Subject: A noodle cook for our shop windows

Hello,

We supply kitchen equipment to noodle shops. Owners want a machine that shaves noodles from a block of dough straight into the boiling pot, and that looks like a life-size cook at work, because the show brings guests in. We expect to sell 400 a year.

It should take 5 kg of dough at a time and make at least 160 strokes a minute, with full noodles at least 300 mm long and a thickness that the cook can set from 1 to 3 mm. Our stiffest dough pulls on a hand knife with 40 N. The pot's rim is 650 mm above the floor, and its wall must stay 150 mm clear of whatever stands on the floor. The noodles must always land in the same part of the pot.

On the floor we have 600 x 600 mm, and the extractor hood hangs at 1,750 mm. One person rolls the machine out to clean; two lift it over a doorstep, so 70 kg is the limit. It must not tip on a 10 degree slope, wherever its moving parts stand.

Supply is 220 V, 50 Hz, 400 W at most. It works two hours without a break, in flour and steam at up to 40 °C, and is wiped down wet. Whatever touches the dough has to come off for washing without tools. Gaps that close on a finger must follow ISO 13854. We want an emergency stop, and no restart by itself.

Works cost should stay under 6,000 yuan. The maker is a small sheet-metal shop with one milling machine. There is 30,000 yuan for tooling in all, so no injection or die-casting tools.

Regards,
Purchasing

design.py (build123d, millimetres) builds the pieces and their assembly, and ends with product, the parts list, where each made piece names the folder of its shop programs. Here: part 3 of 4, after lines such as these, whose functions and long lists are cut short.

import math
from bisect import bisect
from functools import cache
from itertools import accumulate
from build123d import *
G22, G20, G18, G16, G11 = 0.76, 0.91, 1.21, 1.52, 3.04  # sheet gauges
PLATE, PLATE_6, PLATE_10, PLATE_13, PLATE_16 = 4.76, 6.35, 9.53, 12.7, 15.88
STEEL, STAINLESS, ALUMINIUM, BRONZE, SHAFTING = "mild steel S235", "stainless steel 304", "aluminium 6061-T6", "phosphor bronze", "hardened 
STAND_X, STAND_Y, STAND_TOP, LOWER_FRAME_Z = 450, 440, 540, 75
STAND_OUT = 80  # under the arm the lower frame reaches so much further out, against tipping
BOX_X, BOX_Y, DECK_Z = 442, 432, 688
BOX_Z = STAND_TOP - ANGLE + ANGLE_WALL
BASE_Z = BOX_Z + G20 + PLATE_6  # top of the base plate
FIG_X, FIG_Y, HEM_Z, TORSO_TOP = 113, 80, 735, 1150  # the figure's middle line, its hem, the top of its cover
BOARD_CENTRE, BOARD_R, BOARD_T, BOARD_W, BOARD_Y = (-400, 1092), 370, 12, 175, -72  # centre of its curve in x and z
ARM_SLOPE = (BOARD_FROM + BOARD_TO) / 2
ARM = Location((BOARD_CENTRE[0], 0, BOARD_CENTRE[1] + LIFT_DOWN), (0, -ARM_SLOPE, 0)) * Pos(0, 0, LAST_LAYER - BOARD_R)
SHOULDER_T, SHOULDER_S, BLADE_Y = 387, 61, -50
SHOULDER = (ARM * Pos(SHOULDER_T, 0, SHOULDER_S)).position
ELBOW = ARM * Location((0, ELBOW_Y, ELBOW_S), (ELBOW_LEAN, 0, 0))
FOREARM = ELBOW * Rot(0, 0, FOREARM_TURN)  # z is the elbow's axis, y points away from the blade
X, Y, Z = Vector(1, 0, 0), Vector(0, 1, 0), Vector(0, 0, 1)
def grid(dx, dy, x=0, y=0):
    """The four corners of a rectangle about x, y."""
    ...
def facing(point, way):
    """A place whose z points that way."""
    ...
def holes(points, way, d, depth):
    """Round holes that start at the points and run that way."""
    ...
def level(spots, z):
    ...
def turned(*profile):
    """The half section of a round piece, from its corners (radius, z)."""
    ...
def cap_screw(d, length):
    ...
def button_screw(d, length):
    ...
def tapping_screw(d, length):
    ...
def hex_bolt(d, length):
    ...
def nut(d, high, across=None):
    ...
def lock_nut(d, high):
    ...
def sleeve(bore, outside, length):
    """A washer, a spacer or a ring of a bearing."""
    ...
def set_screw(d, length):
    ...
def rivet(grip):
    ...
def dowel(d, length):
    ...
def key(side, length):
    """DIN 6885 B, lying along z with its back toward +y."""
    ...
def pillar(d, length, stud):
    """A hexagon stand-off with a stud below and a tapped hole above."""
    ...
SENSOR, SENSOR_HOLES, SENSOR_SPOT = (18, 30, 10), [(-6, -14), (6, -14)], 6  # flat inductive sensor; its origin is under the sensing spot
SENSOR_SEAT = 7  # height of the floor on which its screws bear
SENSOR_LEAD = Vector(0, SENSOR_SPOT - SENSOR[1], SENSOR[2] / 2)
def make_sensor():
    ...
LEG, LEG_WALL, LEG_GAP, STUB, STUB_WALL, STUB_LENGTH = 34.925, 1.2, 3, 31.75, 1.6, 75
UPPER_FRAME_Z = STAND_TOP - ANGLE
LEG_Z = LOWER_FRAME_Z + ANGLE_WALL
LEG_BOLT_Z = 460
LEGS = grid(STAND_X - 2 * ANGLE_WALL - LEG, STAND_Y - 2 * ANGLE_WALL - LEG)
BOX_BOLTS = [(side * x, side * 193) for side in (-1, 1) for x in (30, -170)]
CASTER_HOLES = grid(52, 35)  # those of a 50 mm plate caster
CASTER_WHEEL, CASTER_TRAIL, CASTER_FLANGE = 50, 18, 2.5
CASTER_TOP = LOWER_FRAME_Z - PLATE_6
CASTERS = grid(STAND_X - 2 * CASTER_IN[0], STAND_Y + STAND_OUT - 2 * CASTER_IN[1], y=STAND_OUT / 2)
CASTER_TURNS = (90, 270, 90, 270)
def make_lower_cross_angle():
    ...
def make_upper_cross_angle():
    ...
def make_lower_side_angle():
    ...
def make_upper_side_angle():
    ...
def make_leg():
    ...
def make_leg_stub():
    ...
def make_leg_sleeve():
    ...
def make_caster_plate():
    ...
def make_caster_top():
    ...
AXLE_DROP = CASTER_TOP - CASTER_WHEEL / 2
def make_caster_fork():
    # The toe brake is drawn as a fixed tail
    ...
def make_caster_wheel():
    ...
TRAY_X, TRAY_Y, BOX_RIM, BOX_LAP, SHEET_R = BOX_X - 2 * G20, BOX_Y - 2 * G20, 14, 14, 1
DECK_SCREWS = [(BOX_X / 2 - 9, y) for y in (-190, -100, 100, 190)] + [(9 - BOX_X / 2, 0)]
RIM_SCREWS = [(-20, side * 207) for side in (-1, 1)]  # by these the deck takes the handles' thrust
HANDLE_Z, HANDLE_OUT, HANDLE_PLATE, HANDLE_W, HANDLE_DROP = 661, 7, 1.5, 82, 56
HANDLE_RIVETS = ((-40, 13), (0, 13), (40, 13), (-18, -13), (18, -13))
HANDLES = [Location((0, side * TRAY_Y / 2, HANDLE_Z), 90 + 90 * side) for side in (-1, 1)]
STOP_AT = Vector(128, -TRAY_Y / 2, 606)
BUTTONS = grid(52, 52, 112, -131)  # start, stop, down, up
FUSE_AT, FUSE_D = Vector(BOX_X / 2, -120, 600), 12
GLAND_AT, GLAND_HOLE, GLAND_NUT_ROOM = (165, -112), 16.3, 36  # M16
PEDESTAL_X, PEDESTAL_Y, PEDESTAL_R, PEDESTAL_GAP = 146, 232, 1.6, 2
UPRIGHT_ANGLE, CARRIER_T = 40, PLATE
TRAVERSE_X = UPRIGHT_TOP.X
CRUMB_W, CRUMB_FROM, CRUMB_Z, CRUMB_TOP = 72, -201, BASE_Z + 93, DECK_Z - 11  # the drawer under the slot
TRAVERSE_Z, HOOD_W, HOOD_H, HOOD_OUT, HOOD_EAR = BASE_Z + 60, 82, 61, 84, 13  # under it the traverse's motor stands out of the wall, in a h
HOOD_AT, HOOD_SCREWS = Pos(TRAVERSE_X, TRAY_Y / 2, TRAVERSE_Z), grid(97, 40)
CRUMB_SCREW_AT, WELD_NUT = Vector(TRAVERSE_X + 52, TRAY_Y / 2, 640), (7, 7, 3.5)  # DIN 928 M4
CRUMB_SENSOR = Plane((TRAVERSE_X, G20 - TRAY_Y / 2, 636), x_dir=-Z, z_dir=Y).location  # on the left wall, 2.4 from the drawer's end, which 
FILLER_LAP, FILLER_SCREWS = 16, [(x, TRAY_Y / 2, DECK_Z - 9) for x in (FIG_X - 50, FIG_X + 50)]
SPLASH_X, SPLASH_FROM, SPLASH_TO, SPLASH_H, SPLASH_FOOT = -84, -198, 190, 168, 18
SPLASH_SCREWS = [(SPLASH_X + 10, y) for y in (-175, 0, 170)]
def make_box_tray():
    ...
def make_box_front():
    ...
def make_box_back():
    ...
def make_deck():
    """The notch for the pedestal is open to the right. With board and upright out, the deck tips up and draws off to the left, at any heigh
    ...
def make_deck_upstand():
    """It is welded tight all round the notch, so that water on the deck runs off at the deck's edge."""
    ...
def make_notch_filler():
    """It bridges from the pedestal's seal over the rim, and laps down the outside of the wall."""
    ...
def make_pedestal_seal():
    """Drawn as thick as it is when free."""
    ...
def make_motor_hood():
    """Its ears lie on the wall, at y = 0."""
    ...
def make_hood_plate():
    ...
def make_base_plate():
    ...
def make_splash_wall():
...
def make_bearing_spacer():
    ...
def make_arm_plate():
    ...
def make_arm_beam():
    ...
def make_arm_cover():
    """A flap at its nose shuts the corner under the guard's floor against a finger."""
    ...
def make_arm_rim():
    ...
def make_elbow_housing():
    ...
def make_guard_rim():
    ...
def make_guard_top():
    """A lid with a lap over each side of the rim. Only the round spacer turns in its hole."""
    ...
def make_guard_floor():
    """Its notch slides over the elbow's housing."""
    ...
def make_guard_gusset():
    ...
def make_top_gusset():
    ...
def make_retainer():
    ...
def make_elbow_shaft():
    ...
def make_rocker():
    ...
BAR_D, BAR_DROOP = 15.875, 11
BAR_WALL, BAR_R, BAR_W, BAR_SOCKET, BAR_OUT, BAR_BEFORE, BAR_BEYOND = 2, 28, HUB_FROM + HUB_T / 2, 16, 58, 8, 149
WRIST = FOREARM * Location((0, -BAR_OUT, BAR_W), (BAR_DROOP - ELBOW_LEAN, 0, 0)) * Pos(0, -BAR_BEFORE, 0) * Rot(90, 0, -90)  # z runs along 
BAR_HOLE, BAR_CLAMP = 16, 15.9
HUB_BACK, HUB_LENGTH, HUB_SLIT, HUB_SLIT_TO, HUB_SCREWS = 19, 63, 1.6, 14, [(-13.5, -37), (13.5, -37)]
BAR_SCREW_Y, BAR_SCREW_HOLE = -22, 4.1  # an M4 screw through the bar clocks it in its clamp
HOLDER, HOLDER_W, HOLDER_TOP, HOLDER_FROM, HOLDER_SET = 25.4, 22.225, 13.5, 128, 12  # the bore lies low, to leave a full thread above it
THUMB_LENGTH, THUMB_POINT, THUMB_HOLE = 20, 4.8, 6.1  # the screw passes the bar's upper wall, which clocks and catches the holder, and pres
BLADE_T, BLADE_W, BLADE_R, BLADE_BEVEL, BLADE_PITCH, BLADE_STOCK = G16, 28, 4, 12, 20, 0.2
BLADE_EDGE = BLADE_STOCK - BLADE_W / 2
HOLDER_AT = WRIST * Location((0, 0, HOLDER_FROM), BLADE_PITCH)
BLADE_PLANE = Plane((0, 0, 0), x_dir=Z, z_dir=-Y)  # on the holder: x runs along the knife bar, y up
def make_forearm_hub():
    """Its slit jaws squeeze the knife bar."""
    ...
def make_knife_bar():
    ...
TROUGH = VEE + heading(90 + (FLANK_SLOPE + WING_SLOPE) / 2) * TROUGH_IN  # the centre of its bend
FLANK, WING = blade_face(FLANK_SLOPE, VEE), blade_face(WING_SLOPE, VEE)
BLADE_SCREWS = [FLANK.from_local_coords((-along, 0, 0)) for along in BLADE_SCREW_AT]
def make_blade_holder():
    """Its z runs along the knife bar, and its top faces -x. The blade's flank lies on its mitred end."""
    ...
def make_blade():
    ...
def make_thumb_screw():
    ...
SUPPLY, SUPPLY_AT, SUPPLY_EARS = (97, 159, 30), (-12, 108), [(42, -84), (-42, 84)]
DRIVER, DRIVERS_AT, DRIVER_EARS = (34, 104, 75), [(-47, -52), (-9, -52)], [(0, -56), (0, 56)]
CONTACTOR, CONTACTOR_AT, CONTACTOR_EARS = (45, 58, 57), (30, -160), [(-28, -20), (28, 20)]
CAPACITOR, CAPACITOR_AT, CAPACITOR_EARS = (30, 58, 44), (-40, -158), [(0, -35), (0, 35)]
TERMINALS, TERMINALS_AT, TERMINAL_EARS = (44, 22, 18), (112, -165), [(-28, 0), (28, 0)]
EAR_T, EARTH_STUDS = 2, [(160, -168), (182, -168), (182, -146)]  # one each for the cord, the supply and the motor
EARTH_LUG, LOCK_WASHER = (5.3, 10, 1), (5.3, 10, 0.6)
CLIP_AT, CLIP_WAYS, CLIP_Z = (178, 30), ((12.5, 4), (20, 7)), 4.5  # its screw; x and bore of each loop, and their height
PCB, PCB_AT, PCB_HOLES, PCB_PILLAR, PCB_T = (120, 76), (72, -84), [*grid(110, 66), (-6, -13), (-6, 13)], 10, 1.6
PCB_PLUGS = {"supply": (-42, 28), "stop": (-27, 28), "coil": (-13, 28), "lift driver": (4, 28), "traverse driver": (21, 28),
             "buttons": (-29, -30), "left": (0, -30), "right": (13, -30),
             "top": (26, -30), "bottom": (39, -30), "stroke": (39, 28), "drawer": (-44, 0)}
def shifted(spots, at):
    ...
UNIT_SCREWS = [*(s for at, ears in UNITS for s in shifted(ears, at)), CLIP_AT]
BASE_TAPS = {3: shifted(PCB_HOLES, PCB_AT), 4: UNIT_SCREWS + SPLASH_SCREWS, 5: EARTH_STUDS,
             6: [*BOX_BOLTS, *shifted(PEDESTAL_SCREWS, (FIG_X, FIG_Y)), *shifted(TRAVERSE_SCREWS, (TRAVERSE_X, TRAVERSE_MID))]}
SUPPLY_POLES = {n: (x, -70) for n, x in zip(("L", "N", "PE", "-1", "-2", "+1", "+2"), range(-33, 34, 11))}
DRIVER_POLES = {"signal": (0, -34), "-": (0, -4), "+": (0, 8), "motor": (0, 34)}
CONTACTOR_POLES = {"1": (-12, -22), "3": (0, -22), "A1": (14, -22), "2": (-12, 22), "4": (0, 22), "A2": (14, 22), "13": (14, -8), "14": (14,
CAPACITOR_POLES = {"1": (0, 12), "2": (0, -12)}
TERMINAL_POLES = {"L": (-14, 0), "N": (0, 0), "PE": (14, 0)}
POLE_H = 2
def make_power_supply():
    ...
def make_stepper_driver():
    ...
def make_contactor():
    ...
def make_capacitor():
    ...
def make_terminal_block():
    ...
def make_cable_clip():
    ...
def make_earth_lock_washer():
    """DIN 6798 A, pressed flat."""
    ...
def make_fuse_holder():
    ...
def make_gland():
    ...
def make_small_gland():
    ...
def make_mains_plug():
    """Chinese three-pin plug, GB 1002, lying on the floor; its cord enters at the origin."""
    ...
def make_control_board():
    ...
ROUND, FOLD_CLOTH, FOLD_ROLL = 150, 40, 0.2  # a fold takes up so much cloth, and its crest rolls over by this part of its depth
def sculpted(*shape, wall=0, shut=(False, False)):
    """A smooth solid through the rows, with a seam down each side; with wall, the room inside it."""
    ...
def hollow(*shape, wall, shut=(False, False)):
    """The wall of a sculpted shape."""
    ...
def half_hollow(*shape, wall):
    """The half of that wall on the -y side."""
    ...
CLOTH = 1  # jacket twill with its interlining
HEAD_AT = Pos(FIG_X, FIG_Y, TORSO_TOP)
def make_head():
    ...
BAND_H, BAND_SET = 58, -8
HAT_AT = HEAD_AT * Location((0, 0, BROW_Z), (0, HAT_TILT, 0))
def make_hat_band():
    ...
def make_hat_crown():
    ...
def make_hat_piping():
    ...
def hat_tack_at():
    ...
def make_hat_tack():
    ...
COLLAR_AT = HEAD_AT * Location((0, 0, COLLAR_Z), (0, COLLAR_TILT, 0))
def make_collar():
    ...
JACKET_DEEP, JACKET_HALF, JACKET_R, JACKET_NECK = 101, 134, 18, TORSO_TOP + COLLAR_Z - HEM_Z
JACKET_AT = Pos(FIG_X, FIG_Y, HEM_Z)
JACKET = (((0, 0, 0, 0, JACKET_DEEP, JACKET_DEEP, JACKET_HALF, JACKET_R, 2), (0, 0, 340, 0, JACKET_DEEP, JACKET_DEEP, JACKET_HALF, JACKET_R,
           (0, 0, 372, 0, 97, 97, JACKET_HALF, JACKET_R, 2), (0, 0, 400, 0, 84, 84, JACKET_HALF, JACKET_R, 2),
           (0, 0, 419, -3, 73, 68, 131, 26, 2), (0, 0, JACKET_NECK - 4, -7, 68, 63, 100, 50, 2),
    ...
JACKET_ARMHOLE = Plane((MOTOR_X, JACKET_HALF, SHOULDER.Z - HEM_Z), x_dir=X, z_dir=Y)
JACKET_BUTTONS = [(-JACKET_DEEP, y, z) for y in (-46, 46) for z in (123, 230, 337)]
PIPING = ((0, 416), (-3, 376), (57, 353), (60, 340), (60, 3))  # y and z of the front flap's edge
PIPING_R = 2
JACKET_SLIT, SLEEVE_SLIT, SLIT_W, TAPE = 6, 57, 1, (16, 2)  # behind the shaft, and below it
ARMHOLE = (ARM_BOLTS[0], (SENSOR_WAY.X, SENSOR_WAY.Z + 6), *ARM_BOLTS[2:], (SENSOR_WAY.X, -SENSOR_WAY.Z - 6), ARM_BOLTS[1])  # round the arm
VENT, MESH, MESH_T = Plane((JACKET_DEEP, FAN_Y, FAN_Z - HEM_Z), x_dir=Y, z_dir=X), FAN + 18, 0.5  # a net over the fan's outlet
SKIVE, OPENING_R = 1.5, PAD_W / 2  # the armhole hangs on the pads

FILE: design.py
def opening(plane, corners):
    """A hole round those corners. The cloth's edge is skived; plane is its outer face."""
    with BuildPart() as p:
        for depth in (-1.5, 3):
            with BuildSketch(plane.offset(depth)):
                Polygon(*corners, align=None)
                offset(amount=OPENING_R - SKIVE * depth)
        loft()
    return p.part


def slit(start, out, length):
    """It runs toward -z from start, which lies on the cloth's outer face."""
    with BuildPart() as p:
        with BuildSketch(Plane(start, x_dir=out, z_dir=-Z)):
            Polygon((SLIT_W / 2 / SKIVE, 0), *((-1.5, side * (SLIT_W / 2 + 1.5 * SKIVE)) for side in (1, -1)), align=None)
        extrude(amount=length)
    return p.part


def jacket_openings():
    corners = grid(FAN - 2 * OPENING_R, FAN - 2 * OPENING_R)
    return [opening(JACKET_ARMHOLE, ARMHOLE), slit(JACKET_ARMHOLE.origin + X * JACKET_SLIT, Y, SHOULDER.Z - HEM_Z + 5), opening(VENT, [corners[k] for k in (0, 2, 3, 1)])]


def make_jacket():
    with BuildPart() as p:
        add(hollow(*JACKET, wall=CLOTH))
        for cut in jacket_openings():
            add(cut, mode=Mode.SUBTRACT)
    return p.part


def make_jacket_mesh():
    # Its fine net is drawn coarse
    with BuildPart() as p:
        with BuildSketch():
            RectangleRounded(MESH, MESH, 6)
            with GridLocations(11, 11, 8, 8):
                Rectangle(9.5, 9.5, mode=Mode.SUBTRACT)
        extrude(amount=MESH_T)
    return p.part


def tape(length):
    """Hook and loop, shut. It lies on the cloth at y = 0."""
    with BuildPart() as p:
        Box(*TAPE, length, align=(Align.CENTER, Align.MIN, Align.MIN))
    return p.part


def make_jacket_button():
    with BuildPart() as p:
        revolve(turned((0, 0), (8.5, 0), (9.5, 1.5), (8.5, 4), (6.5, 4), (5.5, 2.8), (0, 2.8)))
        holes(level(grid(4, 4), 0), Z, 1.8, 4)
    return p.part


def make_jacket_piping():
    corners, jacket, points = [Vector(-150, y, z) for y, z in PIPING], sculpted(*JACKET), []
    for a, b in zip(corners, corners[1:]):
        count = max(round((b - a).length / 16), 1)
        for k in range(count + (b is corners[-1])):
            spot, normal = min(jacket.find_intersection_points(Axis(a + (b - a) * (k / count), X)), key=lambda hit: hit[0].X)
            points.append(spot + normal * PIPING_R)
    with BuildPart() as p:
        for before, point, after in zip(points[:1] + points, points, points[1:] + points[-1:]):
            way = (after - before).normalized()
            with BuildSketch(Plane(point, x_dir=X - way * way.X, z_dir=way)):
                Circle(PIPING_R)
        loft(ruled=True)
    return p.part


# The empty left sleeve hangs flat at the side, and its cuff is tucked forward. Its rows run from the cuff up to the shoulder.
LEFT_SLEEVE_AT = Pos(FIG_X, FIG_Y - JACKET_HALF, HEM_Z)
LEFT_SLEEVE = (((-94, 0, 118, 90, 37, 35, 15, ROUND, 2.2), (-70, 0, 117, 90, 40, 38, 23, ROUND, 2.5),
                (-40, 0, 116, 84, 46, 40, 26, ROUND, 2.6), (-4, 0, 122, 62, 52, 50, 28, ROUND, 2.6), (26, 0, 148, 34, 48, 68, 30, ROUND, 2.6),
                (36, 0, 196, 10, 48, 56, 28, ROUND, 2.6), (30, 0, 260, 0, 56, 56, 27, ROUND, 2.6), (22, 0, 320, 0, 62, 60, 28, ROUND, 2.6),
                (14, 0, 358, 0, 54, 52, 22, ROUND, 2.4), (10, 0, 378, 0, 34, 34, 15, ROUND, 2), (10, 0, 388, 0, 8, 8, 3, ROUND, 2)),
               (((-10, -24, 300), (36, -26, 362), 9, 5), ((-16, -22, 220), (-8, -24, 300), 9, 3), ((-70, -24, 140), (14, -26, 176), 8, 4),
                ((-50, -26, 100), (50, -26, 122), 8, 3), ((30, -28, 200), (44, -28, 330), 10, -3)),
               (72, 14, 14))


def make_left_sleeve():
    with BuildPart() as p:
        add(half_hollow(*LEFT_SLEEVE, wall=CLOTH))
    return p.part


# The right sleeve's rows run up the arm from the end of the oversleeve; their x points down from the arm's top.
SLEEVE_HALF, SLEEVE_FROM, SLEEVE_R, SLEEVE_UP, SLEEVE_DOWN = 43, 124, 14, 57, 79
SLEEVE_Y = FIG_Y + JACKET_HALF + SLEEVE_HALF
SLEEVE_AT = ARM * Location((0, SLEEVE_Y, SHOULDER_S), (0, 90, 0))
SLEEVE = ((*((0, 0, t, 0, up, down, SLEEVE_HALF, SLEEVE_R, 2) for t, up, down in (
              (SLEEVE_FROM, SLEEVE_UP, SLEEVE_DOWN), (200, SLEEVE_UP, 88), (272, 64, 100), (328, 78, 102), (SHOULDER_T, 91, 96), (430, 78, 80), (461, 48, 48))),
           (0, 0, 471, 0, 24, 24, 42, SLEEVE_R, 2), (0, 0, 474, 0, 15, 15, 40, SLEEVE_R, 2)),
          (*(((-40, -43, t), (34, -43, t + 16), 8, -1.8) for t in range(172, 290, 28)),  # creases on the inner side
           *(((-58, -24, t), (-62, 24, t + 14), 8, 2.5) for t in (246, 276)),
           *(((-26, 43, t), (66, 43, t + 30), 12, 3) for t in (180, 245))),
          (66, 18, 18))
SLEEVE_ARMHOLE = Plane((0, -SLEEVE_HALF, SHOULDER_T), x_dir=Z.rotate(Axis.Y, ARM_SLOPE), z_dir=-Y)


def sleeve_openings():
    return [opening(SLEEVE_ARMHOLE, ARMHOLE), slit((SLEEVE_SLIT, -SLEEVE_HALF, SHOULDER_T), -Y, SHOULDER_T - SLEEVE_FROM + 5)]


def make_right_sleeve():
    with BuildPart() as p:
        add(hollow(*SLEEVE, wall=CLOTH, shut=(False, True)))
        for cut in sleeve_openings():
            add(cut, mode=Mode.SUBTRACT)
    return p.part


# The oversleeve's rows run from the cuff (along z) round the elbow and up the arm (along x); their y points down.
# Its forearm is cut long and lies in deep folds, which open as the blade runs down the board.
CUFF_Y = 107
OVERSLEEVE_AT = ARM * Rot(-90, 0, 0)
OVERSLEEVE = (((5, -56, CUFF_Y, 0, 24.5, 24.5, 25, ROUND, 2), (4.5, -58, 118, 0, 25, 25, 25.5, ROUND, 2), (5, -60, 127, 0, 32, 32, 34, ROUND, 2),
               (7, -63, 147, 0, 46, 43, 56, ROUND, 2.4), (3, -69, 178, 3, 48, 52, 62, ROUND, 2.8), (-4, -68, 198, 10, 50, 52, 62, ROUND, 2.8),
               (-12, -52, 233, 27, 71, 66, 82, ROUND, 2.8), (11, -48, 258, 40, 81, 73, 84, ROUND, 3), (55, -50, 261, 67, 61, 68, 86, 70, 3),
               (92, -50, 258, 86, 54, 59, 80, 33, 2.6),
               *((t, (SLEEVE_DOWN - SLEEVE_UP) / 2 - SHOULDER_S, SLEEVE_Y, 90, SLEEVE_HALF, SLEEVE_HALF, (SLEEVE_UP + SLEEVE_DOWN) / 2, SLEEVE_R, 2)
                 for t in (SLEEVE_FROM - 8, SLEEVE_FROM))),
              (((-64, -98, 234), (-44, -116, 260), 26, 8), ((-20, -128, 274), (64, -128, 274), 20, 3),
               ((-36, -84, 304), (-18, -84, 314), 26, 3),  # it drapes over the guard
               ((-58, 8, 268), (-22, 18, 310), 30, -16), ((-14, 38, 248), (20, 38, 252), 32, 24),  # and hangs in a pouch under the elbow
               ((-50, -126, 250), (-4, -136, 226), 8, 5), ((-78, -70, 250), (-62, -62, 214), 9, 6), ((-70, -4, 256), (-50, -4, 214), 16, -9)),  # creases
              (90, 20, 20), (),
              ((0, 0, 0), (0.1, 0, 0), (0.45, 3.5, 3), (1.4, 8, 7), (2.55, 7.5, 5), (3.1, 6.5, 4), (3.5, 0.5, 1), (3.75, 1.5, 2.5), (4.05, 2.5, 1), (4.6, 1.5, 0), (4.9, 0, 0), (5, 0, 0)))


def make_oversleeve():
    with BuildPart() as p:
        add(hollow(*OVERSLEEVE, wall=CLOTH))
    return p.part


# The hand: its z runs along the knife bar toward the blade, its x down, its y toward the thumb.
KNUCKLE, JOINT, TIP = (-17, 68), (-21, 94), (-17, 127)  # x and z of the line on which the fingers lie
WRIST_R, WRIST_END, ELASTIC_AT, ELASTIC = 22, 36, 17, (12, 1.2, 0.3)  # the cuff's elastic: width, thickness, and how far it sinks into the wrist
HEEL = (-7, 52)  # x and z of the heel of the hand
PALM = (((0, 0, 0, 0, 17, 17, 17, ROUND, 2), (0, 0, 2, 0, 20.5, 20.5, 20.5, ROUND, 2), *((0, 0, z, 0, WRIST_R, WRIST_R, WRIST_R, ROUND, 2) for z in (6, WRIST_END)),
         (HEEL[0], 1, HEEL[1], 0, 21, 20, 31, ROUND, 2.3), (KNUCKLE[0], 2, KNUCKLE[1], 0, 14.5, 14, 38, ROUND, 2.6), (-19.5, 2, 81, 0, 11.5, 10, 37.5, ROUND, 2.8),
         (-20.5, 2, 93, 0, 4, 4, 29, ROUND, 3)), (), (30, 10, 10))
FINGERS = ((28, 24, 126, 8.8), (10, 6.5, 127, 9), (-8, -11, 126, 8.8), (-25, -28, 119, 7.8))  # y at the root and at the tip, z of the tip, radius
HAND_AT, THUMB_AT = WRIST * Rot(0, 0, -14), Location((-6, 13, 50), (-30, 0, 0))
THUMB = ((0, 0, 0, 11), (-8, 1, 26, 11), (-12.5, -2, 44, 9), (-14, -4, 53, 7.5), (-14.5, -4.5, 57, 4))  # x, y, z, radius


def digits():
    """The place and the rows of each finger and of the thumb."""
    droop = lambda z: JOINT[0] + (TIP[0] - JOINT[0]) * (z - JOINT[1]) / (TIP[1] - JOINT[1])
    fingers = [((KNUCKLE[0], root, KNUCKLE[1] - 1, r), (JOINT[0], (root + 2 * tip) / 3, JOINT[1], r), (droop(end - 9), tip, end - 9, r - 0.8),
                (droop(end - 3), tip, end - 3, r - 2), (droop(end), tip, end, 4)) for root, tip, end, r in FINGERS]
    rows = lambda chain: tuple((x, y, z, 0, r, r, r, ROUND, 2) for x, y, z, r in chain)
    return [*((Location(), rows(chain)) for chain in fingers), (THUMB_AT, rows(THUMB))]


@cache
def hand_form():
    with BuildPart() as p:
        add(sculpted(*PALM))
        for place, rows in digits():
            add(place * sculpted(rows, (), (16, 3, 3)))
    return p.part


def make_hand():
    """Integral-skin foam, with a hole for the knife bar."""
    with BuildPart() as p:
        add(hand_form())
        Cylinder(BAR_HOLE / 2, 2 * TIP[1], mode=Mode.SUBTRACT)
    return p.part


def make_cuff_elastic():
    """It lies in the hem of the oversleeve's cuff."""
    wide, thick, sunk = ELASTIC
    return sleeve(2 * (WRIST_R - sunk), 2 * (WRIST_R - sunk + thick), wide)

# ---------------------------------------------------------------- Wiring but for the cord
def cable(d, colour, *corners):
    """A cable along straight runs with bends of three diameters' radius. A body's name among the corners starts the part that moves with it."""
    points, bodies, body = [], [], "frame"
    for c in corners:
        if isinstance(c, str):
            body = c
        else:
            points.append(Vector(c))
            bodies.append(body)
    ways = [(b - a).normalized() for a, b in zip(points, points[1:])]
    through = [(bodies[0], points[0], ways[0])]
    for body, point, before, after in zip(bodies[1:], points[1:], ways, ways[1:]):
        back = 3.2 * d * math.tan(math.radians(before.get_angle(after)) / 2)
        through += [(body, point - before * back, before), (body, point + after * back, after)]
    through.append((bodies[-1], points[-1], ways[-1]))
    return {"d": d, "finish": f"{colour} plastic", "through": [[body, list(point), list(way)] for body, point, way in through]}


def over(d, colour, a, b, z, *via):
    """Up from one terminal, across at the height z, and down to another."""
    return cable(d, colour, a, (a.X, a.Y, z), *((x, y, z) for x, y in via), (b.X, b.Y, z), b)


def poles(at, size, spots):
    return {name: Vector(at[0] + x, at[1] + y, BASE_Z + size[2] + POLE_H) for name, (x, y) in spots.items()}


PLUG_AT = Vector(340, -150, 14)


def wiring():
    supply, contactor = poles(SUPPLY_AT, SUPPLY, SUPPLY_POLES), poles(CONTACTOR_AT, CONTACTOR, CONTACTOR_POLES)
    block, capacitor = poles(TERMINALS_AT, TERMINALS, TERMINAL_POLES), poles(CAPACITOR_AT, CAPACITOR, CAPACITOR_POLES)
    traverse_driver, lift_driver = (poles(at, DRIVER, DRIVER_POLES) for at in DRIVERS_AT)
    plug = {name: Vector(PCB_AT[0] + x, PCB_AT[1] + y, BASE_Z + PCB_PILLAR + PCB_T) for name, (x, y) in PCB_PLUGS.items()}
    cord_earth, supply_earth, motor_earth = (Vector(x, y, BASE_Z + 4.5) for x, y in EARTH_STUDS)
    torso_earth = Vector(FIG_X + TORSO_EARTH[0], FIG_Y + TORSO_EARTH[1], TORSO_FLOOR_Z + PLATE + 4.5)
    lead_x, sheath_x = (CLIP_AT[0] + x for x, _ in CLIP_WAYS)
    sheath, low = Vector(40, -100, 612), BASE_Z + CLIP_Z  # where the motor cable's four cores part, and its height in the clip
    fuse, stop = FUSE_AT - X * 34, STOP_AT + Y * 42
    at = lambda place, point: (place * Pos(point)).position
    left, right = (at(TRAVERSE * place, SENSOR_LEAD) for place in TRAVERSE_SENSORS)
    top, bottom = (at(FIGURE * place, SENSOR_LEAD) for place in LIFT_SENSORS)
    stroke, motor = at(STROKE_SENSOR, SENSOR_LEAD), at(MOTOR_AT, MOTOR_LEAD)
    drawer = at(CRUMB_SENSOR, SENSOR_LEAD)
    lift_motor = at(LIFT_DRIVE, (STEPPER / 2 + STEPPER_SOCKET[0], 0, SOCKET_Z - STEPPER_LENGTH))
    traverse_motor = at(TRAVERSE_DRIVE, (STEPPER / 2 + 6, 0, SOCKET_Z + STEPPER_SOCKET[2] / 2 - LONG_STEPPER))
    rise, behind, way = FIG_X + CABLE_X, FIG_X + PEDESTAL_X / 2 + 16, SHOULDER + SENSOR_WAY
    fan = at(FIGURE * FAN_AT, (-FAN / 2, -32, -FAN_DEEP / 2))
    loom = Vector(*(sum(k) / 4 for k in zip(*BUTTONS)), 628)  # where the buttons' cores part
    up = lambda point, z: (point.X, point.Y, z)
    cord = cable(7, "black", (*GLAND_AT, 470), (*GLAND_AT, 570), (135, -140, 570), up(block["N"], 570), block["N"])
    hanging = [["frame", list(PLUG_AT), list(-X)], ["frame", [252, -150, 130], [-0.2, 0, 1]], ["frame", [200, -135, 300], [-0.35, 0.15, 1]]]
    return [
        {**cord, "through": [*hanging, *cord["through"]]},
        cable(2.4, "brown", block["L"], up(block["L"], 570), (160, fuse.Y, 570), (160, fuse.Y, fuse.Z), fuse),
        cable(2.4, "brown", fuse + Z * 3, (150, fuse.Y, fuse.Z + 3), up(contactor["1"], fuse.Z + 3), contactor["1"]),
        over(2.4, "brown", contactor["1"], supply["L"], 612),
        over(2.4, "blue", block["N"], contactor["3"], 590),
        over(2.4, "blue", contactor["3"], supply["N"], 616),
        over(2.4, "green", block["PE"], cord_earth, 550),
        over(2.4, "green", supply_earth, supply["PE"], 620, (150, -140), (20, -60)),
        over(2.4, "brown", contactor["2"], capacitor["2"], 590),
        *(cable(2.4, colour, pole, up(pole, sheath.Z), sheath - X * 20, sheath)
          for colour, pole in (("brown", contactor["2"]), ("blue", contactor["4"]), ("white", capacitor["1"]))),
        cable(2.4, "green", motor_earth, up(motor_earth, 585), (60, -135, 585), sheath - Y * 20, sheath),
        cable(7, "black", sheath, (sheath_x, -88, sheath.Z), (sheath_x, -88, low), (sheath_x, 140, low), (175, 140, 580),
              "torso", (rise, FIG_Y + MOTOR_WAY[1], 590), (rise, FIG_Y + MOTOR_WAY[1], 960), up(motor, 1000), motor),
        cable(2.4, "green", "torso", motor - Y * 12, up(motor - Y * 12, 980), up(torso_earth, 950), torso_earth),
        cable(3, "black", "torso", motor - Y * 22, up(motor - Y * 22, fan.Z), (fan.X, motor.Y - 22, fan.Z), fan),
        over(2.4, "red", supply["+1"], plug["supply"] - X, 600),
        over(2.4, "black", supply["-1"], plug["supply"] + X, 596),
        cable(2.4, "red", supply["+2"], up(supply["+2"], stop.Z), (24, -60, stop.Z), (stop.X - 4, -120, stop.Z), stop - X * 4),
        cable(2.4, "red", stop + X * 4, (stop.X + 4, -110, stop.Z), up(plug["stop"], stop.Z), plug["stop"]),
        over(2.4, "red", plug["stop"] - X * 2.5, lift_driver["+"], stop.Z + 4),  # from the relay on the board
        cable(4, "grey", drawer, (-57, drawer.Y, drawer.Z), up(plug["drawer"], drawer.Z), plug["drawer"]),
        over(2.4, "red", lift_driver["+"], traverse_driver["+"], 604),
        over(2.4, "black", supply["-1"], traverse_driver["-"], 624),
        over(2.4, "black", supply["-2"], lift_driver["-"], 624),
        *(over(2.4, colour, plug["coil"] + X * pin, contactor[pole], z)
          for colour, pin, pole, z in (("red", -5, "A1", 586), ("black", -2.5, "A2", 583), ("yellow", 0, "13", 598), ("yellow", 2.5, "14", 594))),
        over(4, "grey", plug["lift driver"], lift_driver["signal"], 628),
        over(4, "grey", plug["traverse driver"], traverse_driver["signal"], 634),
        cable(5, "black", traverse_driver["motor"], up(traverse_driver["motor"], 620), (-68, 203, 620), (-68, 203, traverse_motor.Z),
              (traverse_motor.X, 203, traverse_motor.Z), traverse_motor),
        cable(5, "black", lift_driver["motor"], up(lift_driver["motor"], 638), (20, -50, 638), (150, -50, lift_motor.Z), (behind, -50, lift_motor.Z),
              (behind, lift_motor.Y, lift_motor.Z), lift_motor),
        # The loom's loop lets the deck be laid beside the box while it is plugged in.
        cable(5, "grey", plug["buttons"], up(plug["buttons"], 645), (-62, -135, 645), (-62, -192, 645), (60, -192, loom.Z), (60, loom.Y, loom.Z), loom),
        *(cable(1.6, colour, loom, (x + pin, y, loom.Z), (x + pin, y, DECK_Z - 42)) for x, y in BUTTONS for colour, pin in (("yellow", -4), ("black", 4))),
        *(cable(4, "grey", point, (x, point.Y, point.Z), (x, y, point.Z), (-57, y, point.Z), (-57, y, z), (-57, -118, z), up(plug[name], z), plug[name])
          for name, point, x, y, z in (("left", left, SPLASH_X - 3, 204, 606), ("right", right, SPLASH_X - 7.5, 198, 611))),
        *(cable(4, "grey", point, up(point, z), (behind, point.Y + 4, z), (behind, -70, z), up(plug[name], z), plug[name])
          for name, point, z in (("top", top, 547), ("bottom", bottom, 552))),
        cable(4, "grey", plug["stroke"], up(plug["stroke"], 575), (lead_x, plug["stroke"].Y, 575), (lead_x, plug["stroke"].Y, low), (lead_x, 160, low), (178, 160, 575),
              "torso", (rise, FIG_Y + LEAD_WAY[1], 585), (rise, FIG_Y + LEAD_WAY[1], 950), (way.X, 150, way.Z),
              (way.X, stroke.Y, way.Z), stroke),
    ]


def copies(name, *numbers):
    return [f"{name}-{k}" for k in numbers]


def every(name, count):
    return copies(name, *range(1, count + 1))


def put(names, way=None, travel=30, **more):
    step = {"put": [names] if isinstance(names, str) else names, **more}
    return {**step, "from": list(way), "travel": travel} if way else step


def group(name, steps, way, travel, **more):
    return [{"group": name, "steps": steps}, put(f"@{name}", way, travel, **more)]


def thread(male, d, pitch, start, end):
    return {"male": male, "d": d, "pitch": pitch, "from": list(start), "to": list(end)}


def made(material, finish, *names, **more):
    return {n: {"folder": n.lower().replace(" ", "_"), "material": material, "finish": finish, **more} for n in names}


def bought(what, *names, **more):
    return {n: {"bought": what, **more} for n in names}


def feed_steps(k, drive, motor):
    """Lantern, bearing, lock nut, coupling and stepper go on the end of a screw."""
    way, side = Plane(drive).z_dir, Plane(drive).x_dir
    return [*group(f"lantern {k}", [put(f"Lantern-{k}"), put([f"Screw bearing outer-{k}", f"Screw bearing inner-{k}"], way, 12)], -way, 30),
            put(f"Screw lock nut with thread lock-{k}", -way, 45), put(f"Coupling-{k}", -way, 45), put([f"{motor} case-1", f"{motor} shaft-1"], -way, 25),
            put(copies("Stepper screw", *range(4 * k - 3, 4 * k + 1)), -way, 150), put(copies("Coupling screw", 2 * k - 1, 2 * k), side, 45)]


if __name__ == "__main__":
    DRIVES = (TRAVERSE_DRIVE, LIFT_DRIVE)
    BEARING_SEATS = [*(place * Pos(0, 0, LANTERN_LENGTH - BEARING_6000[3]) for place in DRIVES), CUP_AT * Pos(0, 0, CUP_FLOOR + CUP_FLOAT)]
    KEEPERS = [CARRIAGE_AT * Plane((0, end * CARRIAGE[1] / 2, 0), x_dir=X, z_dir=Y * end).location for end in (-1, 1)]
    NUTS = (KEEPERS[0] * Pos(0, 0, G16), FIGURE * Pos(0, 0, TORSO_FLOOR_Z - NUT_RIM))
    SENSORS = [*(TRAVERSE * place for place in TRAVERSE_SENSORS), *(FIGURE * place for place in LIFT_SENSORS), STROKE_SENSOR, CRUMB_SENSOR]
    FORKS = [Location((x, y, CASTER_TOP), turn) for (x, y), turn in zip(CASTERS, CASTER_TURNS)]
    AXLES = [fork * facing((CASTER_TRAIL, 0, -AXLE_DROP), Y) for fork in FORKS]
    PIVOTS = [place * Pos(0, -HANDLE_OUT, 0) for place in HANDLES]
    KEYS = [Pos(x, y, DECK_Z) for x, y in BUTTONS]
    STOP, FUSE = facing(STOP_AT, -Y), facing(FUSE_AT, X)
    CRANK_PIN, ROCKER_PIN = CRANK * Pos(PIN_AT + Z * (CRANK_HUB + CRANK_T)), ROCKER_AT * Location((0, ROCKER_LENGTH, ROCKER_W), (180, 0, 0))
    EARTHS = (*(Pos(x, y, BASE_Z) for x, y in EARTH_STUDS), FIGURE * Pos(*TORSO_EARTH, TORSO_FLOOR_Z + PLATE))
    COLUMN_ENDS = [FIGURE * facing((x, y, z), way) for z, way in ((LOWER_GUIDE_Z - PLATE_13, -Z), (UPPER_GUIDE_Z, Z)) for x, y in COLUMNS]
    PADS = [MOTOR_AT * Location((side * PAD_PITCH / 2, 0, PLATE), 90 - 90 * side) for side in (-1, 1)]
    SENSOR_GLAND = facing(SENSOR_WAY + (SHOULDER.X, MOTOR_FACE_Y, SHOULDER.Z), -Y)
    THUMB_SEAT = THUMB_LENGTH - math.sqrt((BAR_D / 2 - BAR_WALL) ** 2 - (THUMB_POINT / 2) ** 2)
    OUTSIDE = lambda y: ARM_SIDE * Pos(0, 0, -y)
    assembly = Compound(children=[
        *[Location((0, side * STAND_Y / 2 + STAND_OUT * (side > 0), LOWER_FRAME_Z), 90 + 90 * side) * make_lower_side_angle() for side in (-1, 1)],  # Lower side angle
        *[Location((0, side * STAND_Y / 2, UPPER_FRAME_Z), 90 + 90 * side) * make_upper_side_angle() for side in (-1, 1)],  # Upper side angle
        *[Location((side * STAND_X / 2, STAND_OUT / 2, LOWER_FRAME_Z), 90 * side) * make_lower_cross_angle() for side in (-1, 1)],  # Lower cross angle
        *[Location((side * STAND_X / 2, 0, UPPER_FRAME_Z), 90 * side) * make_upper_cross_angle() for side in (-1, 1)],  # Upper cross angle
        *[Pos(x, y, LEG_Z) * make_leg() for x, y in LEGS],  # Leg
        *[Pos(x, y, UPPER_FRAME_Z) * make_leg_stub() for x, y in LEGS],  # Leg stub
        *[facing((x - LEG / 2, y, LEG_BOLT_Z), -X) * hex_bolt(8, 45) for x, y in LEGS],  # Leg bolt
        *[facing((x + LEG / 2, y, LEG_BOLT_Z), X) * lock_nut(8, 6.8) for x, y in LEGS],  # Leg nut
        *[facing((x - STUB / 2 + STUB_WALL, y, LEG_BOLT_Z), X) * make_leg_sleeve() for x, y in LEGS],  # Leg sleeve
        *[Location((x, y, CASTER_TOP), 180 * (y > 0)) * make_caster_plate() for x, y in CASTERS],  # Caster plate
        *[Pos(x, y, CASTER_TOP) * make_caster_top() for x, y in CASTERS],  # Caster top
        *[fork * make_caster_fork() for fork in FORKS],  # Caster fork
        *[axle * make_caster_wheel() for axle in AXLES],  # Caster wheel
        *[facing((x, y, CASTER_TOP - CASTER_FLANGE), -Z) * button_screw(5, 8) for at in CASTERS for x, y in shifted(CASTER_HOLES, at)],  # Caster screw with thread lock
        Pos(0, 0, BOX_Z) * make_box_tray(),  # Box tray-1
        Pos(-BOX_X / 2, 0, BOX_Z) * make_box_front(),  # Box front-1
        Location((BOX_X / 2, 0, BOX_Z), 180) * make_box_back(),  # Box back-1
        Pos(0, 0, BASE_Z - PLATE_6) * make_base_plate(),  # Base plate-1
        *[facing((x, y, UPPER_FRAME_Z), -Z) * sleeve(6.4, 12, 1.6) for x, y in BOX_BOLTS],  # Box washer
        *[facing((x, y, UPPER_FRAME_Z - 1.6), -Z) * button_screw(6, 12) for x, y in BOX_BOLTS],  # Box screw
        Pos(0, 0, DECK_Z - G18) * make_deck(),  # Deck-1
        *[Pos(x, y, DECK_Z) * tapping_screw(3.5, 9.5) for x, y in DECK_SCREWS + RIM_SCREWS],  # Deck screw
        Pos(0, 0, DECK_Z) * make_deck_upstand(),  # Deck upstand-1
        make_notch_filler(),  # Notch filler-1
        *[facing(Y * G18 + spot, Y) * tapping_screw(3.5, 9.5) for spot in FILLER_SCREWS],  # Filler screw
        Pos(0, 0, DECK_Z + 0.5) * make_pedestal_seal(),  # Pedestal seal-1
        HOOD_AT * make_motor_hood(),  # Motor hood-1
        *[HOOD_AT * Pos(0, 0, z) * make_hood_plate() for z in (-HOOD_H / 2 - G22, HOOD_H / 2)],  # Hood plate
        *[HOOD_AT * facing((x, G22, z), Y) * tapping_screw(3.5, 9.5) for x, z in HOOD_SCREWS],  # Hood screw
        *[place * make_handle_plate() for place in HANDLES],  # Handle plate
        *[place * make_handle_bail() for place in PIVOTS],  # Handle bail
        *[place * facing((-31, 0, -HANDLE_DROP), X) * sleeve(6, 2 * HANDLE_OUT, 62) for place in PIVOTS],  # Handle grip
        *[place * facing((x, -HANDLE_PLATE, z), -Y) * rivet(HANDLE_PLATE + G20 + PLATE) for place in HANDLES for x, z in HANDLE_RIVETS],  # Handle rivet
        *[place * Plane.XZ.offset(-G20 - PLATE).location * make_handle_doubler() for place in HANDLES],  # Handle doubler
        *[KEYS[k] * make_button_body() for k in (0, 2, 3)],  # Button body
        KEYS[1] * make_button_body(),  # Red button body-1
        *[KEYS[k] * make_button_cap() for k in (0, 2, 3)],  # Green button
        KEYS[1] * make_button_cap(),  # Red button-1
        *[place * make_legend_plate() for place in KEYS],  # Legend plate
        STOP * make_stop_body(),  # Emergency stop body-1
        STOP * make_stop_mushroom(),  # Emergency stop button-1
        *[place * Pos(0, 0, -t - 5) * nut(22, 5, 27) for place, t in (*((k, G18) for k in KEYS), (STOP, G20))],  # Button nut
        FUSE * make_fuse_holder(),  # Fuse holder-1
        FUSE * Pos(0, 0, -G20 - 3) * nut(FUSE_D, 3, 15),  # Fuse nut-1
        facing((*GLAND_AT, BOX_Z), -Z) * make_gland(),  # Gland-1
        FIGURE * Pos(*MOTOR_WAY, TORSO_FLOOR_Z + PLATE) * make_gland(),  # Gland-2
        Pos(*GLAND_AT, BOX_Z + G20) * nut(16, 3, 20),  # Gland nut-1
        FIGURE * Pos(*MOTOR_WAY, TORSO_FLOOR_Z - 3) * nut(16, 3, 20),  # Gland nut-2
        Pos(SPLASH_X, 0, BASE_Z) * make_splash_wall(),  # Splash wall-1
        *[Pos(x, y, BASE_Z + G22) * button_screw(4, 6) for x, y in SPLASH_SCREWS],  # Splash wall screw
        Pos(TRAVERSE_X, 0, CRUMB_Z) * make_crumb_tray(),  # Crumb tray-1
        Location((TRAVERSE_X, CRUMB_FROM, CRUMB_Z), (90, 0, 0)) * make_crumb_tray_end(),  # Crumb tray end-1
        Pos(TRAVERSE_X, TRAY_Y / 2, CRUMB_Z) * make_crumb_tray_front(),  # Crumb tray front-1
        facing(CRUMB_SCREW_AT - Y * G20, -Y) * make_weld_nut(),  # Weld nut-1
        facing(CRUMB_SCREW_AT + Y * G18, Y) * make_crumb_tray_screw(),  # Crumb tray screw-1
        Pos(*CLIP_AT, BASE_Z) * make_cable_clip(),  # Cable clip-1
        Pos(PLUG_AT) * make_mains_plug(),  # Mains plug-1
        Pos(*SUPPLY_AT, BASE_Z) * make_power_supply(),  # Power supply-1
        *[Pos(x, y, BASE_Z) * make_stepper_driver() for x, y in DRIVERS_AT],  # Stepper driver
        Pos(*CONTACTOR_AT, BASE_Z) * make_contactor(),  # Contactor-1
        Pos(*CAPACITOR_AT, BASE_Z) * make_capacitor(),  # Run capacitor-1
        Pos(*TERMINALS_AT, BASE_Z) * make_terminal_block(),  # Terminal block-1
        *[Pos(x, y, BASE_Z + EAR_T) * button_screw(4, 6) for x, y in UNIT_SCREWS],  # Unit screw
        *[place * sleeve(*EARTH_LUG) for place in EARTHS],  # Earth lug
        *[place * Pos(0, 0, EARTH_LUG[2]) * make_earth_lock_washer() for place in EARTHS],  # Earth lock washer
        *[place * Pos(0, 0, EARTH_LUG[2] + LOCK_WASHER[2]) * button_screw(5, 8) for place in EARTHS],  # Earth stud
        *[Pos(x, y, BASE_Z) * pillar(3, PCB_PILLAR, 6) for x, y in BASE_TAPS[3]],  # Board pillar
        Pos(*PCB_AT, BASE_Z + PCB_PILLAR) * make_control_board(),  # Control board-1
        *[Pos(x, y, BASE_Z + PCB_PILLAR + PCB_T) * cap_screw(3, 6) for x, y in BASE_TAPS[3]],  # Pillar screw
        TRAVERSE * make_traverse_frame(),  # Traverse frame-1
        *[TRAVERSE * Pos(x, y, PLATE) * button_screw(6, 12) for x, y in TRAVERSE_SCREWS],  # Traverse screw
        *[facing((TRAVERSE_X + side * ROD_PITCH / 2, TRAVERSE_TO, TRAVERSE_Z), -Y) * make_traverse_rod() for side in (-1, 1)],  # Traverse rod
        *[FIGURE * Pos(x, y, POST_Z) * make_guide_rod() for x, y in POSTS],  # Guide rod
        *[facing((TRAVERSE_X + side * ROD_PITCH / 2, TRAVERSE_TO + PLATE, TRAVERSE_Z), Y) * button_screw(8, 16) for side in (-1, 1)],  # Rod screw with thread lock
        *[FIGURE * Pos(x, y, TORSO_FLOOR_Z + PLATE) * button_screw(8, 16) for x, y in POSTS],  # Rod screw with thread lock
        *[FIGURE * facing((x, y, POST_Z - G11), -Z) * button_screw(8, 16) for x, y in POSTS],  # Rod screw with thread lock
        *[FIGURE * Pos(x, y, POST_Z - G11) * make_stop_disc() for x, y in POSTS],  # Stop disc
        *[place * Pos(side * ROD_PITCH / 2, 0, -BALL_BUSH[2]) * make_ball_bush() for place in KEEPERS for side in (-1, 1)],  # Ball bush
        *[KEEPERS[0] * Pos(side * ROD_PITCH / 2, 0, -BALL_BUSH[2] - BUSH_SPACER[2]) * make_bush_spacer() for side in (-1, 1)],  # Bush spacer
        *[place * make_bush_keeper() for place in KEEPERS],  # Bush keeper
        *[KEEPERS[1] * Pos(x, y, G16) * button_screw(4, 10) for x, y in BALL_NUT_HOLES],  # Keeper screw with thread lock
        *[FIGURE * Pos(x, y, z) * make_bush() for z in (LOWER_GUIDE_Z, UPPER_GUIDE_Z) for x, y in POSTS],  # Bush
        CARRIAGE_AT * make_carriage(),  # Carriage-1
        CARRIAGE_AT * facing((FLAG_X, 0, -CARRIAGE[2] / 2 - FLAG_OUT), -Z) * hex_bolt(8, 30),  # Sensor target-1
        CARRIAGE_AT * facing((FLAG_X, 0, -CARRIAGE[2] / 2), -Z) * nut(8, 4),  # Target lock nut-1
        TRAVERSE_DRIVE * Pos(0, 0, LANTERN_LENGTH) * lead_screw(TRAVERSE_TO - TRAVERSE_FROM + 2 * PLATE + CUP_FLOOR + CUP_FLOAT, PLATE, BEARING_6000[3]),  # Traverse lead screw-1
        LIFT_DRIVE * Pos(0, 0, LANTERN_LENGTH) * lead_screw(LIFT_SCREW_LENGTH, PLATE_13, 0),  # Lift lead screw-1
        NUTS[0] * make_ball_nut(),  # Traverse nut-1
        NUTS[1] * make_lead_nut(),  # Lift nut-1
        *[NUTS[0] * Pos(x, y, NUT_RIM) * button_screw(4, 20) for x, y in BALL_NUT_HOLES],  # Traverse nut screw
        *[NUTS[1] * facing((x, y, 0), -Z) * cap_screw(5, 16) for x, y in NUT_HOLES],  # Lift nut screw
        *[place * make_lantern() for place in DRIVES],  # Lantern
        *[place * sleeve(BEARING_6000[0], BEARING_6000[1], BEARING_6000[3]) for place in BEARING_SEATS],  # Screw bearing inner
        *[place * sleeve(BEARING_6000[1] + 0.1, *BEARING_6000[2:]) for place in BEARING_SEATS],  # Screw bearing outer
        *[place * facing((0, 0, 0), -Z) * make_screw_lock_nut() for place in BEARING_SEATS[:2]],  # Screw lock nut with thread lock
        *[place * Pos(0, 0, COUPLING_AT) * make_coupling() for place in DRIVES],  # Coupling
        *[place * Pos(0, 0, COUPLING_AT) * facing(spot, X) * cap_screw(3, 10) for place in DRIVES for spot in COUPLING_SCREWS],  # Coupling screw
        TRAVERSE_DRIVE * make_long_stepper_case(),  # Long stepper case-1
        TRAVERSE_DRIVE * stepper_shaft(),  # Long stepper shaft-1
        LIFT_DRIVE * make_stepper_case(),  # Stepper case-1
        LIFT_DRIVE * stepper_shaft(),  # Stepper shaft-1
        *[place * facing((x, y, -STEPPER_FLANGE), -Z) * cap_screw(5, 65) for place in DRIVES for x, y in STEPPER_HOLES],  # Stepper screw
        CUP_AT * make_bearing_cup(),  # Bearing cup-1
        *[CUP_AT * Pos(x, y, CUP_RIM) * button_screw(4, 8) for x, y in CUP_HOLES],  # Cup screw
        *[place * make_sensor() for place in SENSORS],  # Sensor
        *[SENSORS[k] * Pos(x, y, SENSOR_SEAT) * cap_screw(3, 10) for k in (0, 1, 4) for x, y in SENSOR_HOLES],  # Sensor screw
        *[SENSORS[k] * Pos(x, y, SENSOR_SEAT) * cap_screw(3, 14) for k in (2, 3, 5) for x, y in SENSOR_HOLES],  # Sensor bolt
        *[SENSORS[k] * facing((x, y, -wall), -Z) * lock_nut(3, 3.1) for k, wall in ((2, G16), (3, G16), (5, G20)) for x, y in SENSOR_HOLES],  # Sensor nut
        Pos(TRAVERSE_X, BOARD_Y, YOKE_Z) * make_yoke(),  # Yoke-1
        *[Pos(TRAVERSE_X + x, BOARD_Y + y, YOKE_Z + PLATE) * button_screw(6, 14) for x, y in YOKE_SCREWS],  # Yoke screw with thread lock
        Pos(TRAVERSE_X, BOARD_Y, FOOT_Z) * make_upright_foot(),  # Upright foot-1
        *[Pos(TRAVERSE_X + x, BOARD_Y + y, UPRIGHT_Z) * button_screw(5, 8) for x, y in FOOT_SCREWS],  # Foot screw with thread lock
        Pos(TRAVERSE_X, BOARD_Y, UPRIGHT_Z) * make_upright(),  # Upright-1
        Plane((TRAVERSE_X, BOARD_Y - UPRIGHT / 2, CLAMP_Z), x_dir=X, z_dir=-Y).location * make_clamp_boss(),  # Clamp boss-1
        facing((TRAVERSE_X, BOARD_Y - BOARD_STUB / 2 - 16, CLAMP_Z), -Y) * make_wing_screw(),  # Wing screw-1
        Pos(TRAVERSE_X, BOARD_Y, UPRIGHT_Z) * make_board_stub(),  # Board stub-1
        BOARD_AT * make_carrier(),  # Carrier-1
        BOARD_AT * make_dough_board(),  # Dough board-1
        *[BOARD_AT * place * facing((0, 0, -CARRIER_T), -Z) * tapping_screw(4.2, 13) for place in BOARD_SCREWS],  # Carrier screw
        FIGURE * make_pedestal(),  # Pedestal-1
        FIGURE * make_pedestal_back(),  # Pedestal back-1
        *[FIGURE * Pos(x, y, BASE_Z + G16) * hex_bolt(6, 8) for x, y in PEDESTAL_SCREWS],  # Pedestal screw
        FIGURE * Pos(0, 0, LOWER_GUIDE_Z) * make_lower_guide_plate(),  # Lower guide plate-1
        FIGURE * Pos(0, 0, UPPER_GUIDE_Z) * make_upper_guide_plate(),  # Upper guide plate-1
        *[FIGURE * Pos(x, y, LOWER_GUIDE_Z) * make_guide_column() for x, y in COLUMNS],  # Guide column
        *[place * sleeve(*SHAFT_WASHER) for place in COLUMN_ENDS],  # Column washer
        *[place * Pos(0, 0, SHAFT_WASHER[2]) * button_screw(8, 16) for place in COLUMN_ENDS],  # Column screw with thread lock
        *[FIGURE * facing((x, side * (PEDESTAL_Y / 2 + lap), z), Y * side) * button_screw(5, 12)
          for x, lap in zip(GUIDE_SCREW_X, (0, G16)) for side in (-1, 1) for z in GUIDE_SCREW_Z],  # Guide screw
        FIGURE * make_torso_frame(),  # Torso frame-1
        FIGURE * make_torso_wall(),  # Torso wall-1

        FIGURE * Pos(0, 0, BRIDGE_Z) * make_bridge(),  # Bridge-1
        FIGURE * Pos(0, 0, BRIDGE_Z + BRIDGE[1] / 2) * make_neck_post(),  # Neck post-1
        FIGURE * make_right_cover(),  # Right cover-1
        FIGURE * make_left_cover(),  # Left cover-1
        *[FIGURE * facing((x, side * COVER_Y / 2, z), Y * side) * button_screw(4, 6) for side in (-1, 1) for x, z in SIDE_SCREWS],  # Side cover screw
        SENSOR_GLAND * make_small_gland(),  # Small gland-1
        SENSOR_GLAND * Pos(0, 0, -PLATE - 3) * nut(12, 3, 15),  # Small gland nut-1
        facing(SENSOR_WAY + (SHOULDER.X, ARM_PLATE_Y, SHOULDER.Z), Y) * make_arm_grommet(),  # Arm grommet-1
        FIGURE * Pos(*LEAD_WAY, TORSO_FLOOR_Z) * make_grommet(),  # Grommet-1
        FIGURE * make_torso_wrap(),  # Torso wrap-1
        *[FIGURE * facing((end * (COVER_X / 2 + G22), side * COVER_SCREW_Y, z), X * end) * tapping_screw(3.5, 9.5)
          for end in (-1, 1) for side in (-1, 1) for z in COVER_SCREW_Z],  # Wrap screw
        FIGURE * FAN_AT * make_fan(),  # Fan-1
        *[FIGURE * FAN_AT * Pos(x, y, G22) * button_screw(4, 30) for x, y in FAN_HOLES],  # Fan screw with thread lock
        *[FIGURE * FAN_AT * facing((x, y, -FAN_DEEP), -Z) * nut(4, 3.2) for x, y in FAN_HOLES],  # Fan nut
        MOTOR_AT * make_gearmotor_case(),  # Gearmotor case-1
        CRANK * Pos(0, 0, MOTOR_FACE_Y - CRANK_Y) * make_gearmotor_shaft(),  # Gearmotor shaft-1
        *[MOTOR_AT * Pos(x, y, PLATE) * button_screw(8, 20) for x, y in MOTOR_BOLTS],  # Motor bolt with thread lock
        *[place * make_arm_pad() for place in PADS],  # Arm pad
        *[place * Pos(0, PAD_DOWEL, PAD_T - ARM_DOWEL_DEPTH) * dowel(*ARM_DOWEL) for place in PADS],  # Arm dowel
        *[MOTOR_AT * Pos(x, y, ARM_FACE_Y - MOTOR_FACE_Y) * cap_screw(8, 20) for x, y in ARM_BOLTS],  # Arm bolt with thread lock
        OUTSIDE(ARM_FACE_Y) * make_arm_plate(),  # Arm plate-1
        ARM * Pos(HOUSING_BACK, ARM_FACE_Y + BEAM / 2, BEAM_S) * make_arm_beam(),  # Arm beam-1
        *[OUTSIDE(ARM_FACE_Y) * facing((t, s, 0), -Z) * pillar(4, PILLAR_LENGTH, 4) for t, s in ARM_PILLARS],  # Cover pillar
        OUTSIDE(ARM_FACE_Y + PILLAR_LENGTH + G22) * make_arm_cover(),  # Arm cover-1
        OUTSIDE(ARM_FACE_Y + PILLAR_LENGTH) * make_arm_rim(),  # Arm rim-1
        *[OUTSIDE(ARM_FACE_Y + PILLAR_LENGTH + G22) * facing((t, s, 0), -Z) * button_screw(4, 8) for t, s in ARM_PILLARS],  # Arm cover screw
        CRANK * Pos(0, MOTOR_SHAFT_D / 2 - 3, 0) * key(CRANK_KEY, 30),  # Crank key-1
        CRANK * make_crank_disc(),  # Crank disc-1
        CRANK * facing((0, MOTOR_SHAFT_D / 2 + 10, CRANK_SET_Z), Y) * set_screw(5, 8),  # Crank set screw with thread lock-1
        *[pin * facing((0, 0, z), way) * make_pin_spacer() for z, way in ((0, Z), (2 * PIN_SPACER + BALL_W, -Z)) for pin in (CRANK_PIN, ROCKER_PIN)],  # Pin spacer
        *[pin * Pos(0, 0, PIN_SPACER + BALL_W / 2) * make_rod_end_ball() for pin in (CRANK_PIN, ROCKER_PIN)],  # Rod end ball
        *[pin * Pos(0, 0, 2 * PIN_SPACER + BALL_W) * cap_screw(10, 35) for pin in (CRANK_PIN, ROCKER_PIN)],  # Rod pin with thread lock
        *[eye * make_rod_end() for eye in EYES],  # Rod end
        *[eye * Pos(0, 0, EYE_OUT - 5) * nut(10, 5) for eye in EYES],  # Rod lock nut
        EYES[0] * Pos(0, 0, EYE_OUT) * make_connecting_rod(),  # Connecting rod-1
        ELBOW * make_elbow_housing(),  # Elbow housing-1
        *[ELBOW * Pos(0, 0, w) * sleeve(BEARING_6004[0], BEARING_6004[1], BEARING_6004[3]) for w in ELBOW_BEARINGS],  # Elbow bearing inner
        *[ELBOW * Pos(0, 0, w) * sleeve(BEARING_6004[1] + 0.1, *BEARING_6004[2:]) for w in ELBOW_BEARINGS],  # Elbow bearing outer
        ELBOW * Pos(0, 0, ELBOW_BEARINGS[0] + BEARING_6004[3]) * make_bearing_spacer(),  # Bearing spacer-1
        GUSSETS[0] * make_guard_gusset(),  # Guard gusset-1
        GUSSETS[1] * make_top_gusset(),  # Top gusset-1
        ELBOW * make_guard_rim(),  # Guard rim-1
        ELBOW * make_guard_top(),  # Guard top-1
        ELBOW * Pos(0, 0, GUARD_FROM - G22) * make_guard_floor(),  # Guard floor-1
        *[ELBOW * facing((x, y - 2 * G22, w), -Y) * button_screw(4, 8) for x, y, w in GUARD_SCREWS],  # Guard screw with thread lock
        ELBOW * facing(Y * 2 * G22 + LID_SCREW, Y) * tapping_screw(3.5, 6.5),  # Lid screw-1
        ELBOW * Pos(0, 0, HOUSING_FROM) * make_retainer(),  # Retainer-1
        *[ELBOW * facing((x, y, HOUSING_FROM - G11), -Z) * button_screw(4, 10) for x, y in RETAINER_SCREWS],  # Retainer screw
        FOREARM * make_elbow_shaft(),  # Elbow shaft-1
        FOREARM * Pos(0, ELBOW_KEYSEAT, ELBOW_KEYS[0][0]) * key(ELBOW_KEY, ELBOW_KEYS[0][1]),  # Hub key-1
        FOREARM * Pos(0, ELBOW_KEYSEAT, ELBOW_KEYS[1][0]) * key(ELBOW_KEY, ELBOW_KEYS[1][1]),  # Rocker key-1
        FOREARM * Pos(0, 0, HOUSING_TO - HOUSING_LIP) * make_rocker_spacer(),  # Rocker spacer-1
        ROCKER_AT * Pos(0, 0, ROCKER_W) * make_rocker(),  # Rocker-1
        FOREARM * Pos(0, 0, ROCKER_W + PLATE_10) * make_hub_spacer(),  # Hub spacer-1
        FOREARM * make_forearm_hub(),  # Forearm hub-1
        *[FOREARM * Pos(x, y, HUB_TO) * cap_screw(6, 25) for x, y in HUB_SCREWS],  # Hub screw with thread lock
        FOREARM * Pos(0, BAR_SCREW_Y, HUB_TO) * cap_screw(4, 25),  # Bar screw with thread lock-1
        FOREARM * Pos(0, 0, HUB_TO) * sleeve(*SHAFT_WASHER),  # Shaft washer-1
        FOREARM * Pos(0, 0, HUB_TO + SHAFT_WASHER[2]) * button_screw(8, 16),  # Shaft screw with thread lock-1
        FOREARM * make_knife_bar(),  # Knife bar-1
        HAND_AT * make_hand(),  # Hand-1
        HAND_AT * Pos(0, 0, ELASTIC_AT) * make_cuff_elastic(),  # Cuff elastic-1
        HOLDER_AT * make_blade_holder(),  # Blade holder-1
        HOLDER_AT * make_blade(),  # Blade-1
        *[HOLDER_AT * facing(spot + FLANK.z_dir * BLADE_T, FLANK.z_dir) * button_screw(4, 8) for spot in BLADE_SCREWS],  # Blade screw with thread lock
        HOLDER_AT * facing((-THUMB_SEAT, 0, HOLDER_SET), -X) * make_thumb_screw(),  # Thumb screw-1
        HEAD_AT * make_head(),  # Head-1
        HAT_AT * make_hat_band(),  # Hat band-1
        HAT_AT * Pos(0, 0, BAND_H) * make_hat_crown(),  # Hat crown-1
        HAT_AT * Pos(0, 0, BAND_H) * make_hat_piping(),  # Hat piping-1
        hat_tack_at() * make_hat_tack(),  # Hat tack-1
        JACKET_AT * make_jacket(),  # Jacket-1
        JACKET_AT * VENT.location * make_jacket_mesh(),  # Jacket mesh-1
        JACKET_AT * Location((MOTOR_X + JACKET_SLIT, JACKET_HALF - CLOTH, 0), 180) * tape(245),  # Jacket tape-1
        SLEEVE_AT * Pos(SLEEVE_SLIT, CLOTH - SLEEVE_HALF, SLEEVE_FROM) * tape(220),  # Sleeve tape-1
        COLLAR_AT * make_collar(),  # Collar-1
        JACKET_AT * make_jacket_piping(),  # Jacket piping-1
        *[JACKET_AT * facing(spot, -X) * make_jacket_button() for spot in JACKET_BUTTONS],  # Jacket button
        LEFT_SLEEVE_AT * make_left_sleeve(),  # Left sleeve-1
        SLEEVE_AT * make_right_sleeve(),  # Right sleeve-1
        OVERSLEEVE_AT * make_oversleeve(),  # Oversleeve-1
    ])

    GREY, WHITE, RED = "#a4a8ab paint", "#f1f1f5 fabric", "#b41f3e fabric"
    U, ALONG_ARM, ALONG_BAR, HOLDER_UP = ELBOW_AXIS, Plane(ARM).x_dir, Plane(WRIST).z_dir, -Plane(HOLDER_AT).x_dir
    CRANK_OUT, KEY_OUT, HAT_UP = Plane(CRANK).y_dir, Plane(FOREARM).y_dir, Plane(HAT_AT).z_dir
    BLADE_UP, OUTBOARD = Plane(HOLDER_AT * FLANK.location).z_dir, Plane(ELBOW).y_dir
    BLADE_TIP = (HOLDER_AT * BLADE_PLANE.location * Pos(TROUGH.X, TROUGH.Y - BLADE_R, -BLADE_EDGE)).position
    # The board steps by one noodle while the blade is above the dough: in so many degrees of the crank, about the top of the stroke.
    CRANK_SPEED, NOODLE, STEP_ARC, STROKE_TOP = 1120, 7, 70, round(360 - crank_angles()[1])
    BUTTON_THREAD = [thread(True, 22, 1, (0, 0, 0), (0, 0, -30))]
    CASTER, HANDLE, PUSH = "swivel caster 50 mm with toe brake, top plate 65 x 48, 50 kg", "folding chest handle 100 mm", "push button 22 mm, 1 NO, 24 V 3 A"
    HALT = "stop push button 22 mm, 1 NC, 24 V 3 A"
    MUSHROOM, ROD_END = "emergency stop button 22 mm, latching, 1 NC, 24 V 10 A", "rod end SA10 M10, ISO 12240-4"
    GEARMOTOR = "geared motor 220 V 250 W 1400 rpm, ratio 7.5:1, with voltage-maintained thermal cut-out, 104 mm, parallel shaft"
    STEPPER_MOTOR, LONG_MOTOR = "stepper motor NEMA 23, 57x56, 1.2 N m, 24 V 2.8 A", "stepper motor NEMA 23, 57x76, 1.9 N m, 1.8 mH, 24 V 4.2 A"
    SCREW_END = [thread(True, JOURNAL, SCREW_THREAD_PITCH, (0, 0, -BEARING_6000[3]), (0, 0, -BEARING_6000[3] - SCREW_THREAD))]
    TRAVERSE_SET, LIFT_SET = "ball screw SFE1616, lead 16, with nut and wipers, ends machined", "lead screw Tr16x4 with bronze nut, end machined"
    product = {
        "name": "Noodle slicing chef robot",
        "yearly": 400,
        "pieces": {
            **made(STEEL, GREY, "Lower side angle", "Upper side angle", "Lower cross angle", "Upper cross angle", "Leg", "Leg stub", "Leg sleeve", "Caster plate",
                   "Torso frame", "Torso wall", "Bridge", "Neck post", "Arm pad", "Arm plate", "Arm beam", "Elbow housing", "Guard gusset", "Top gusset"),
            **made(STEEL, "zinc steel", "Base plate", "Traverse frame", "Stop disc", "Retainer", "Rocker", "Crank disc"),
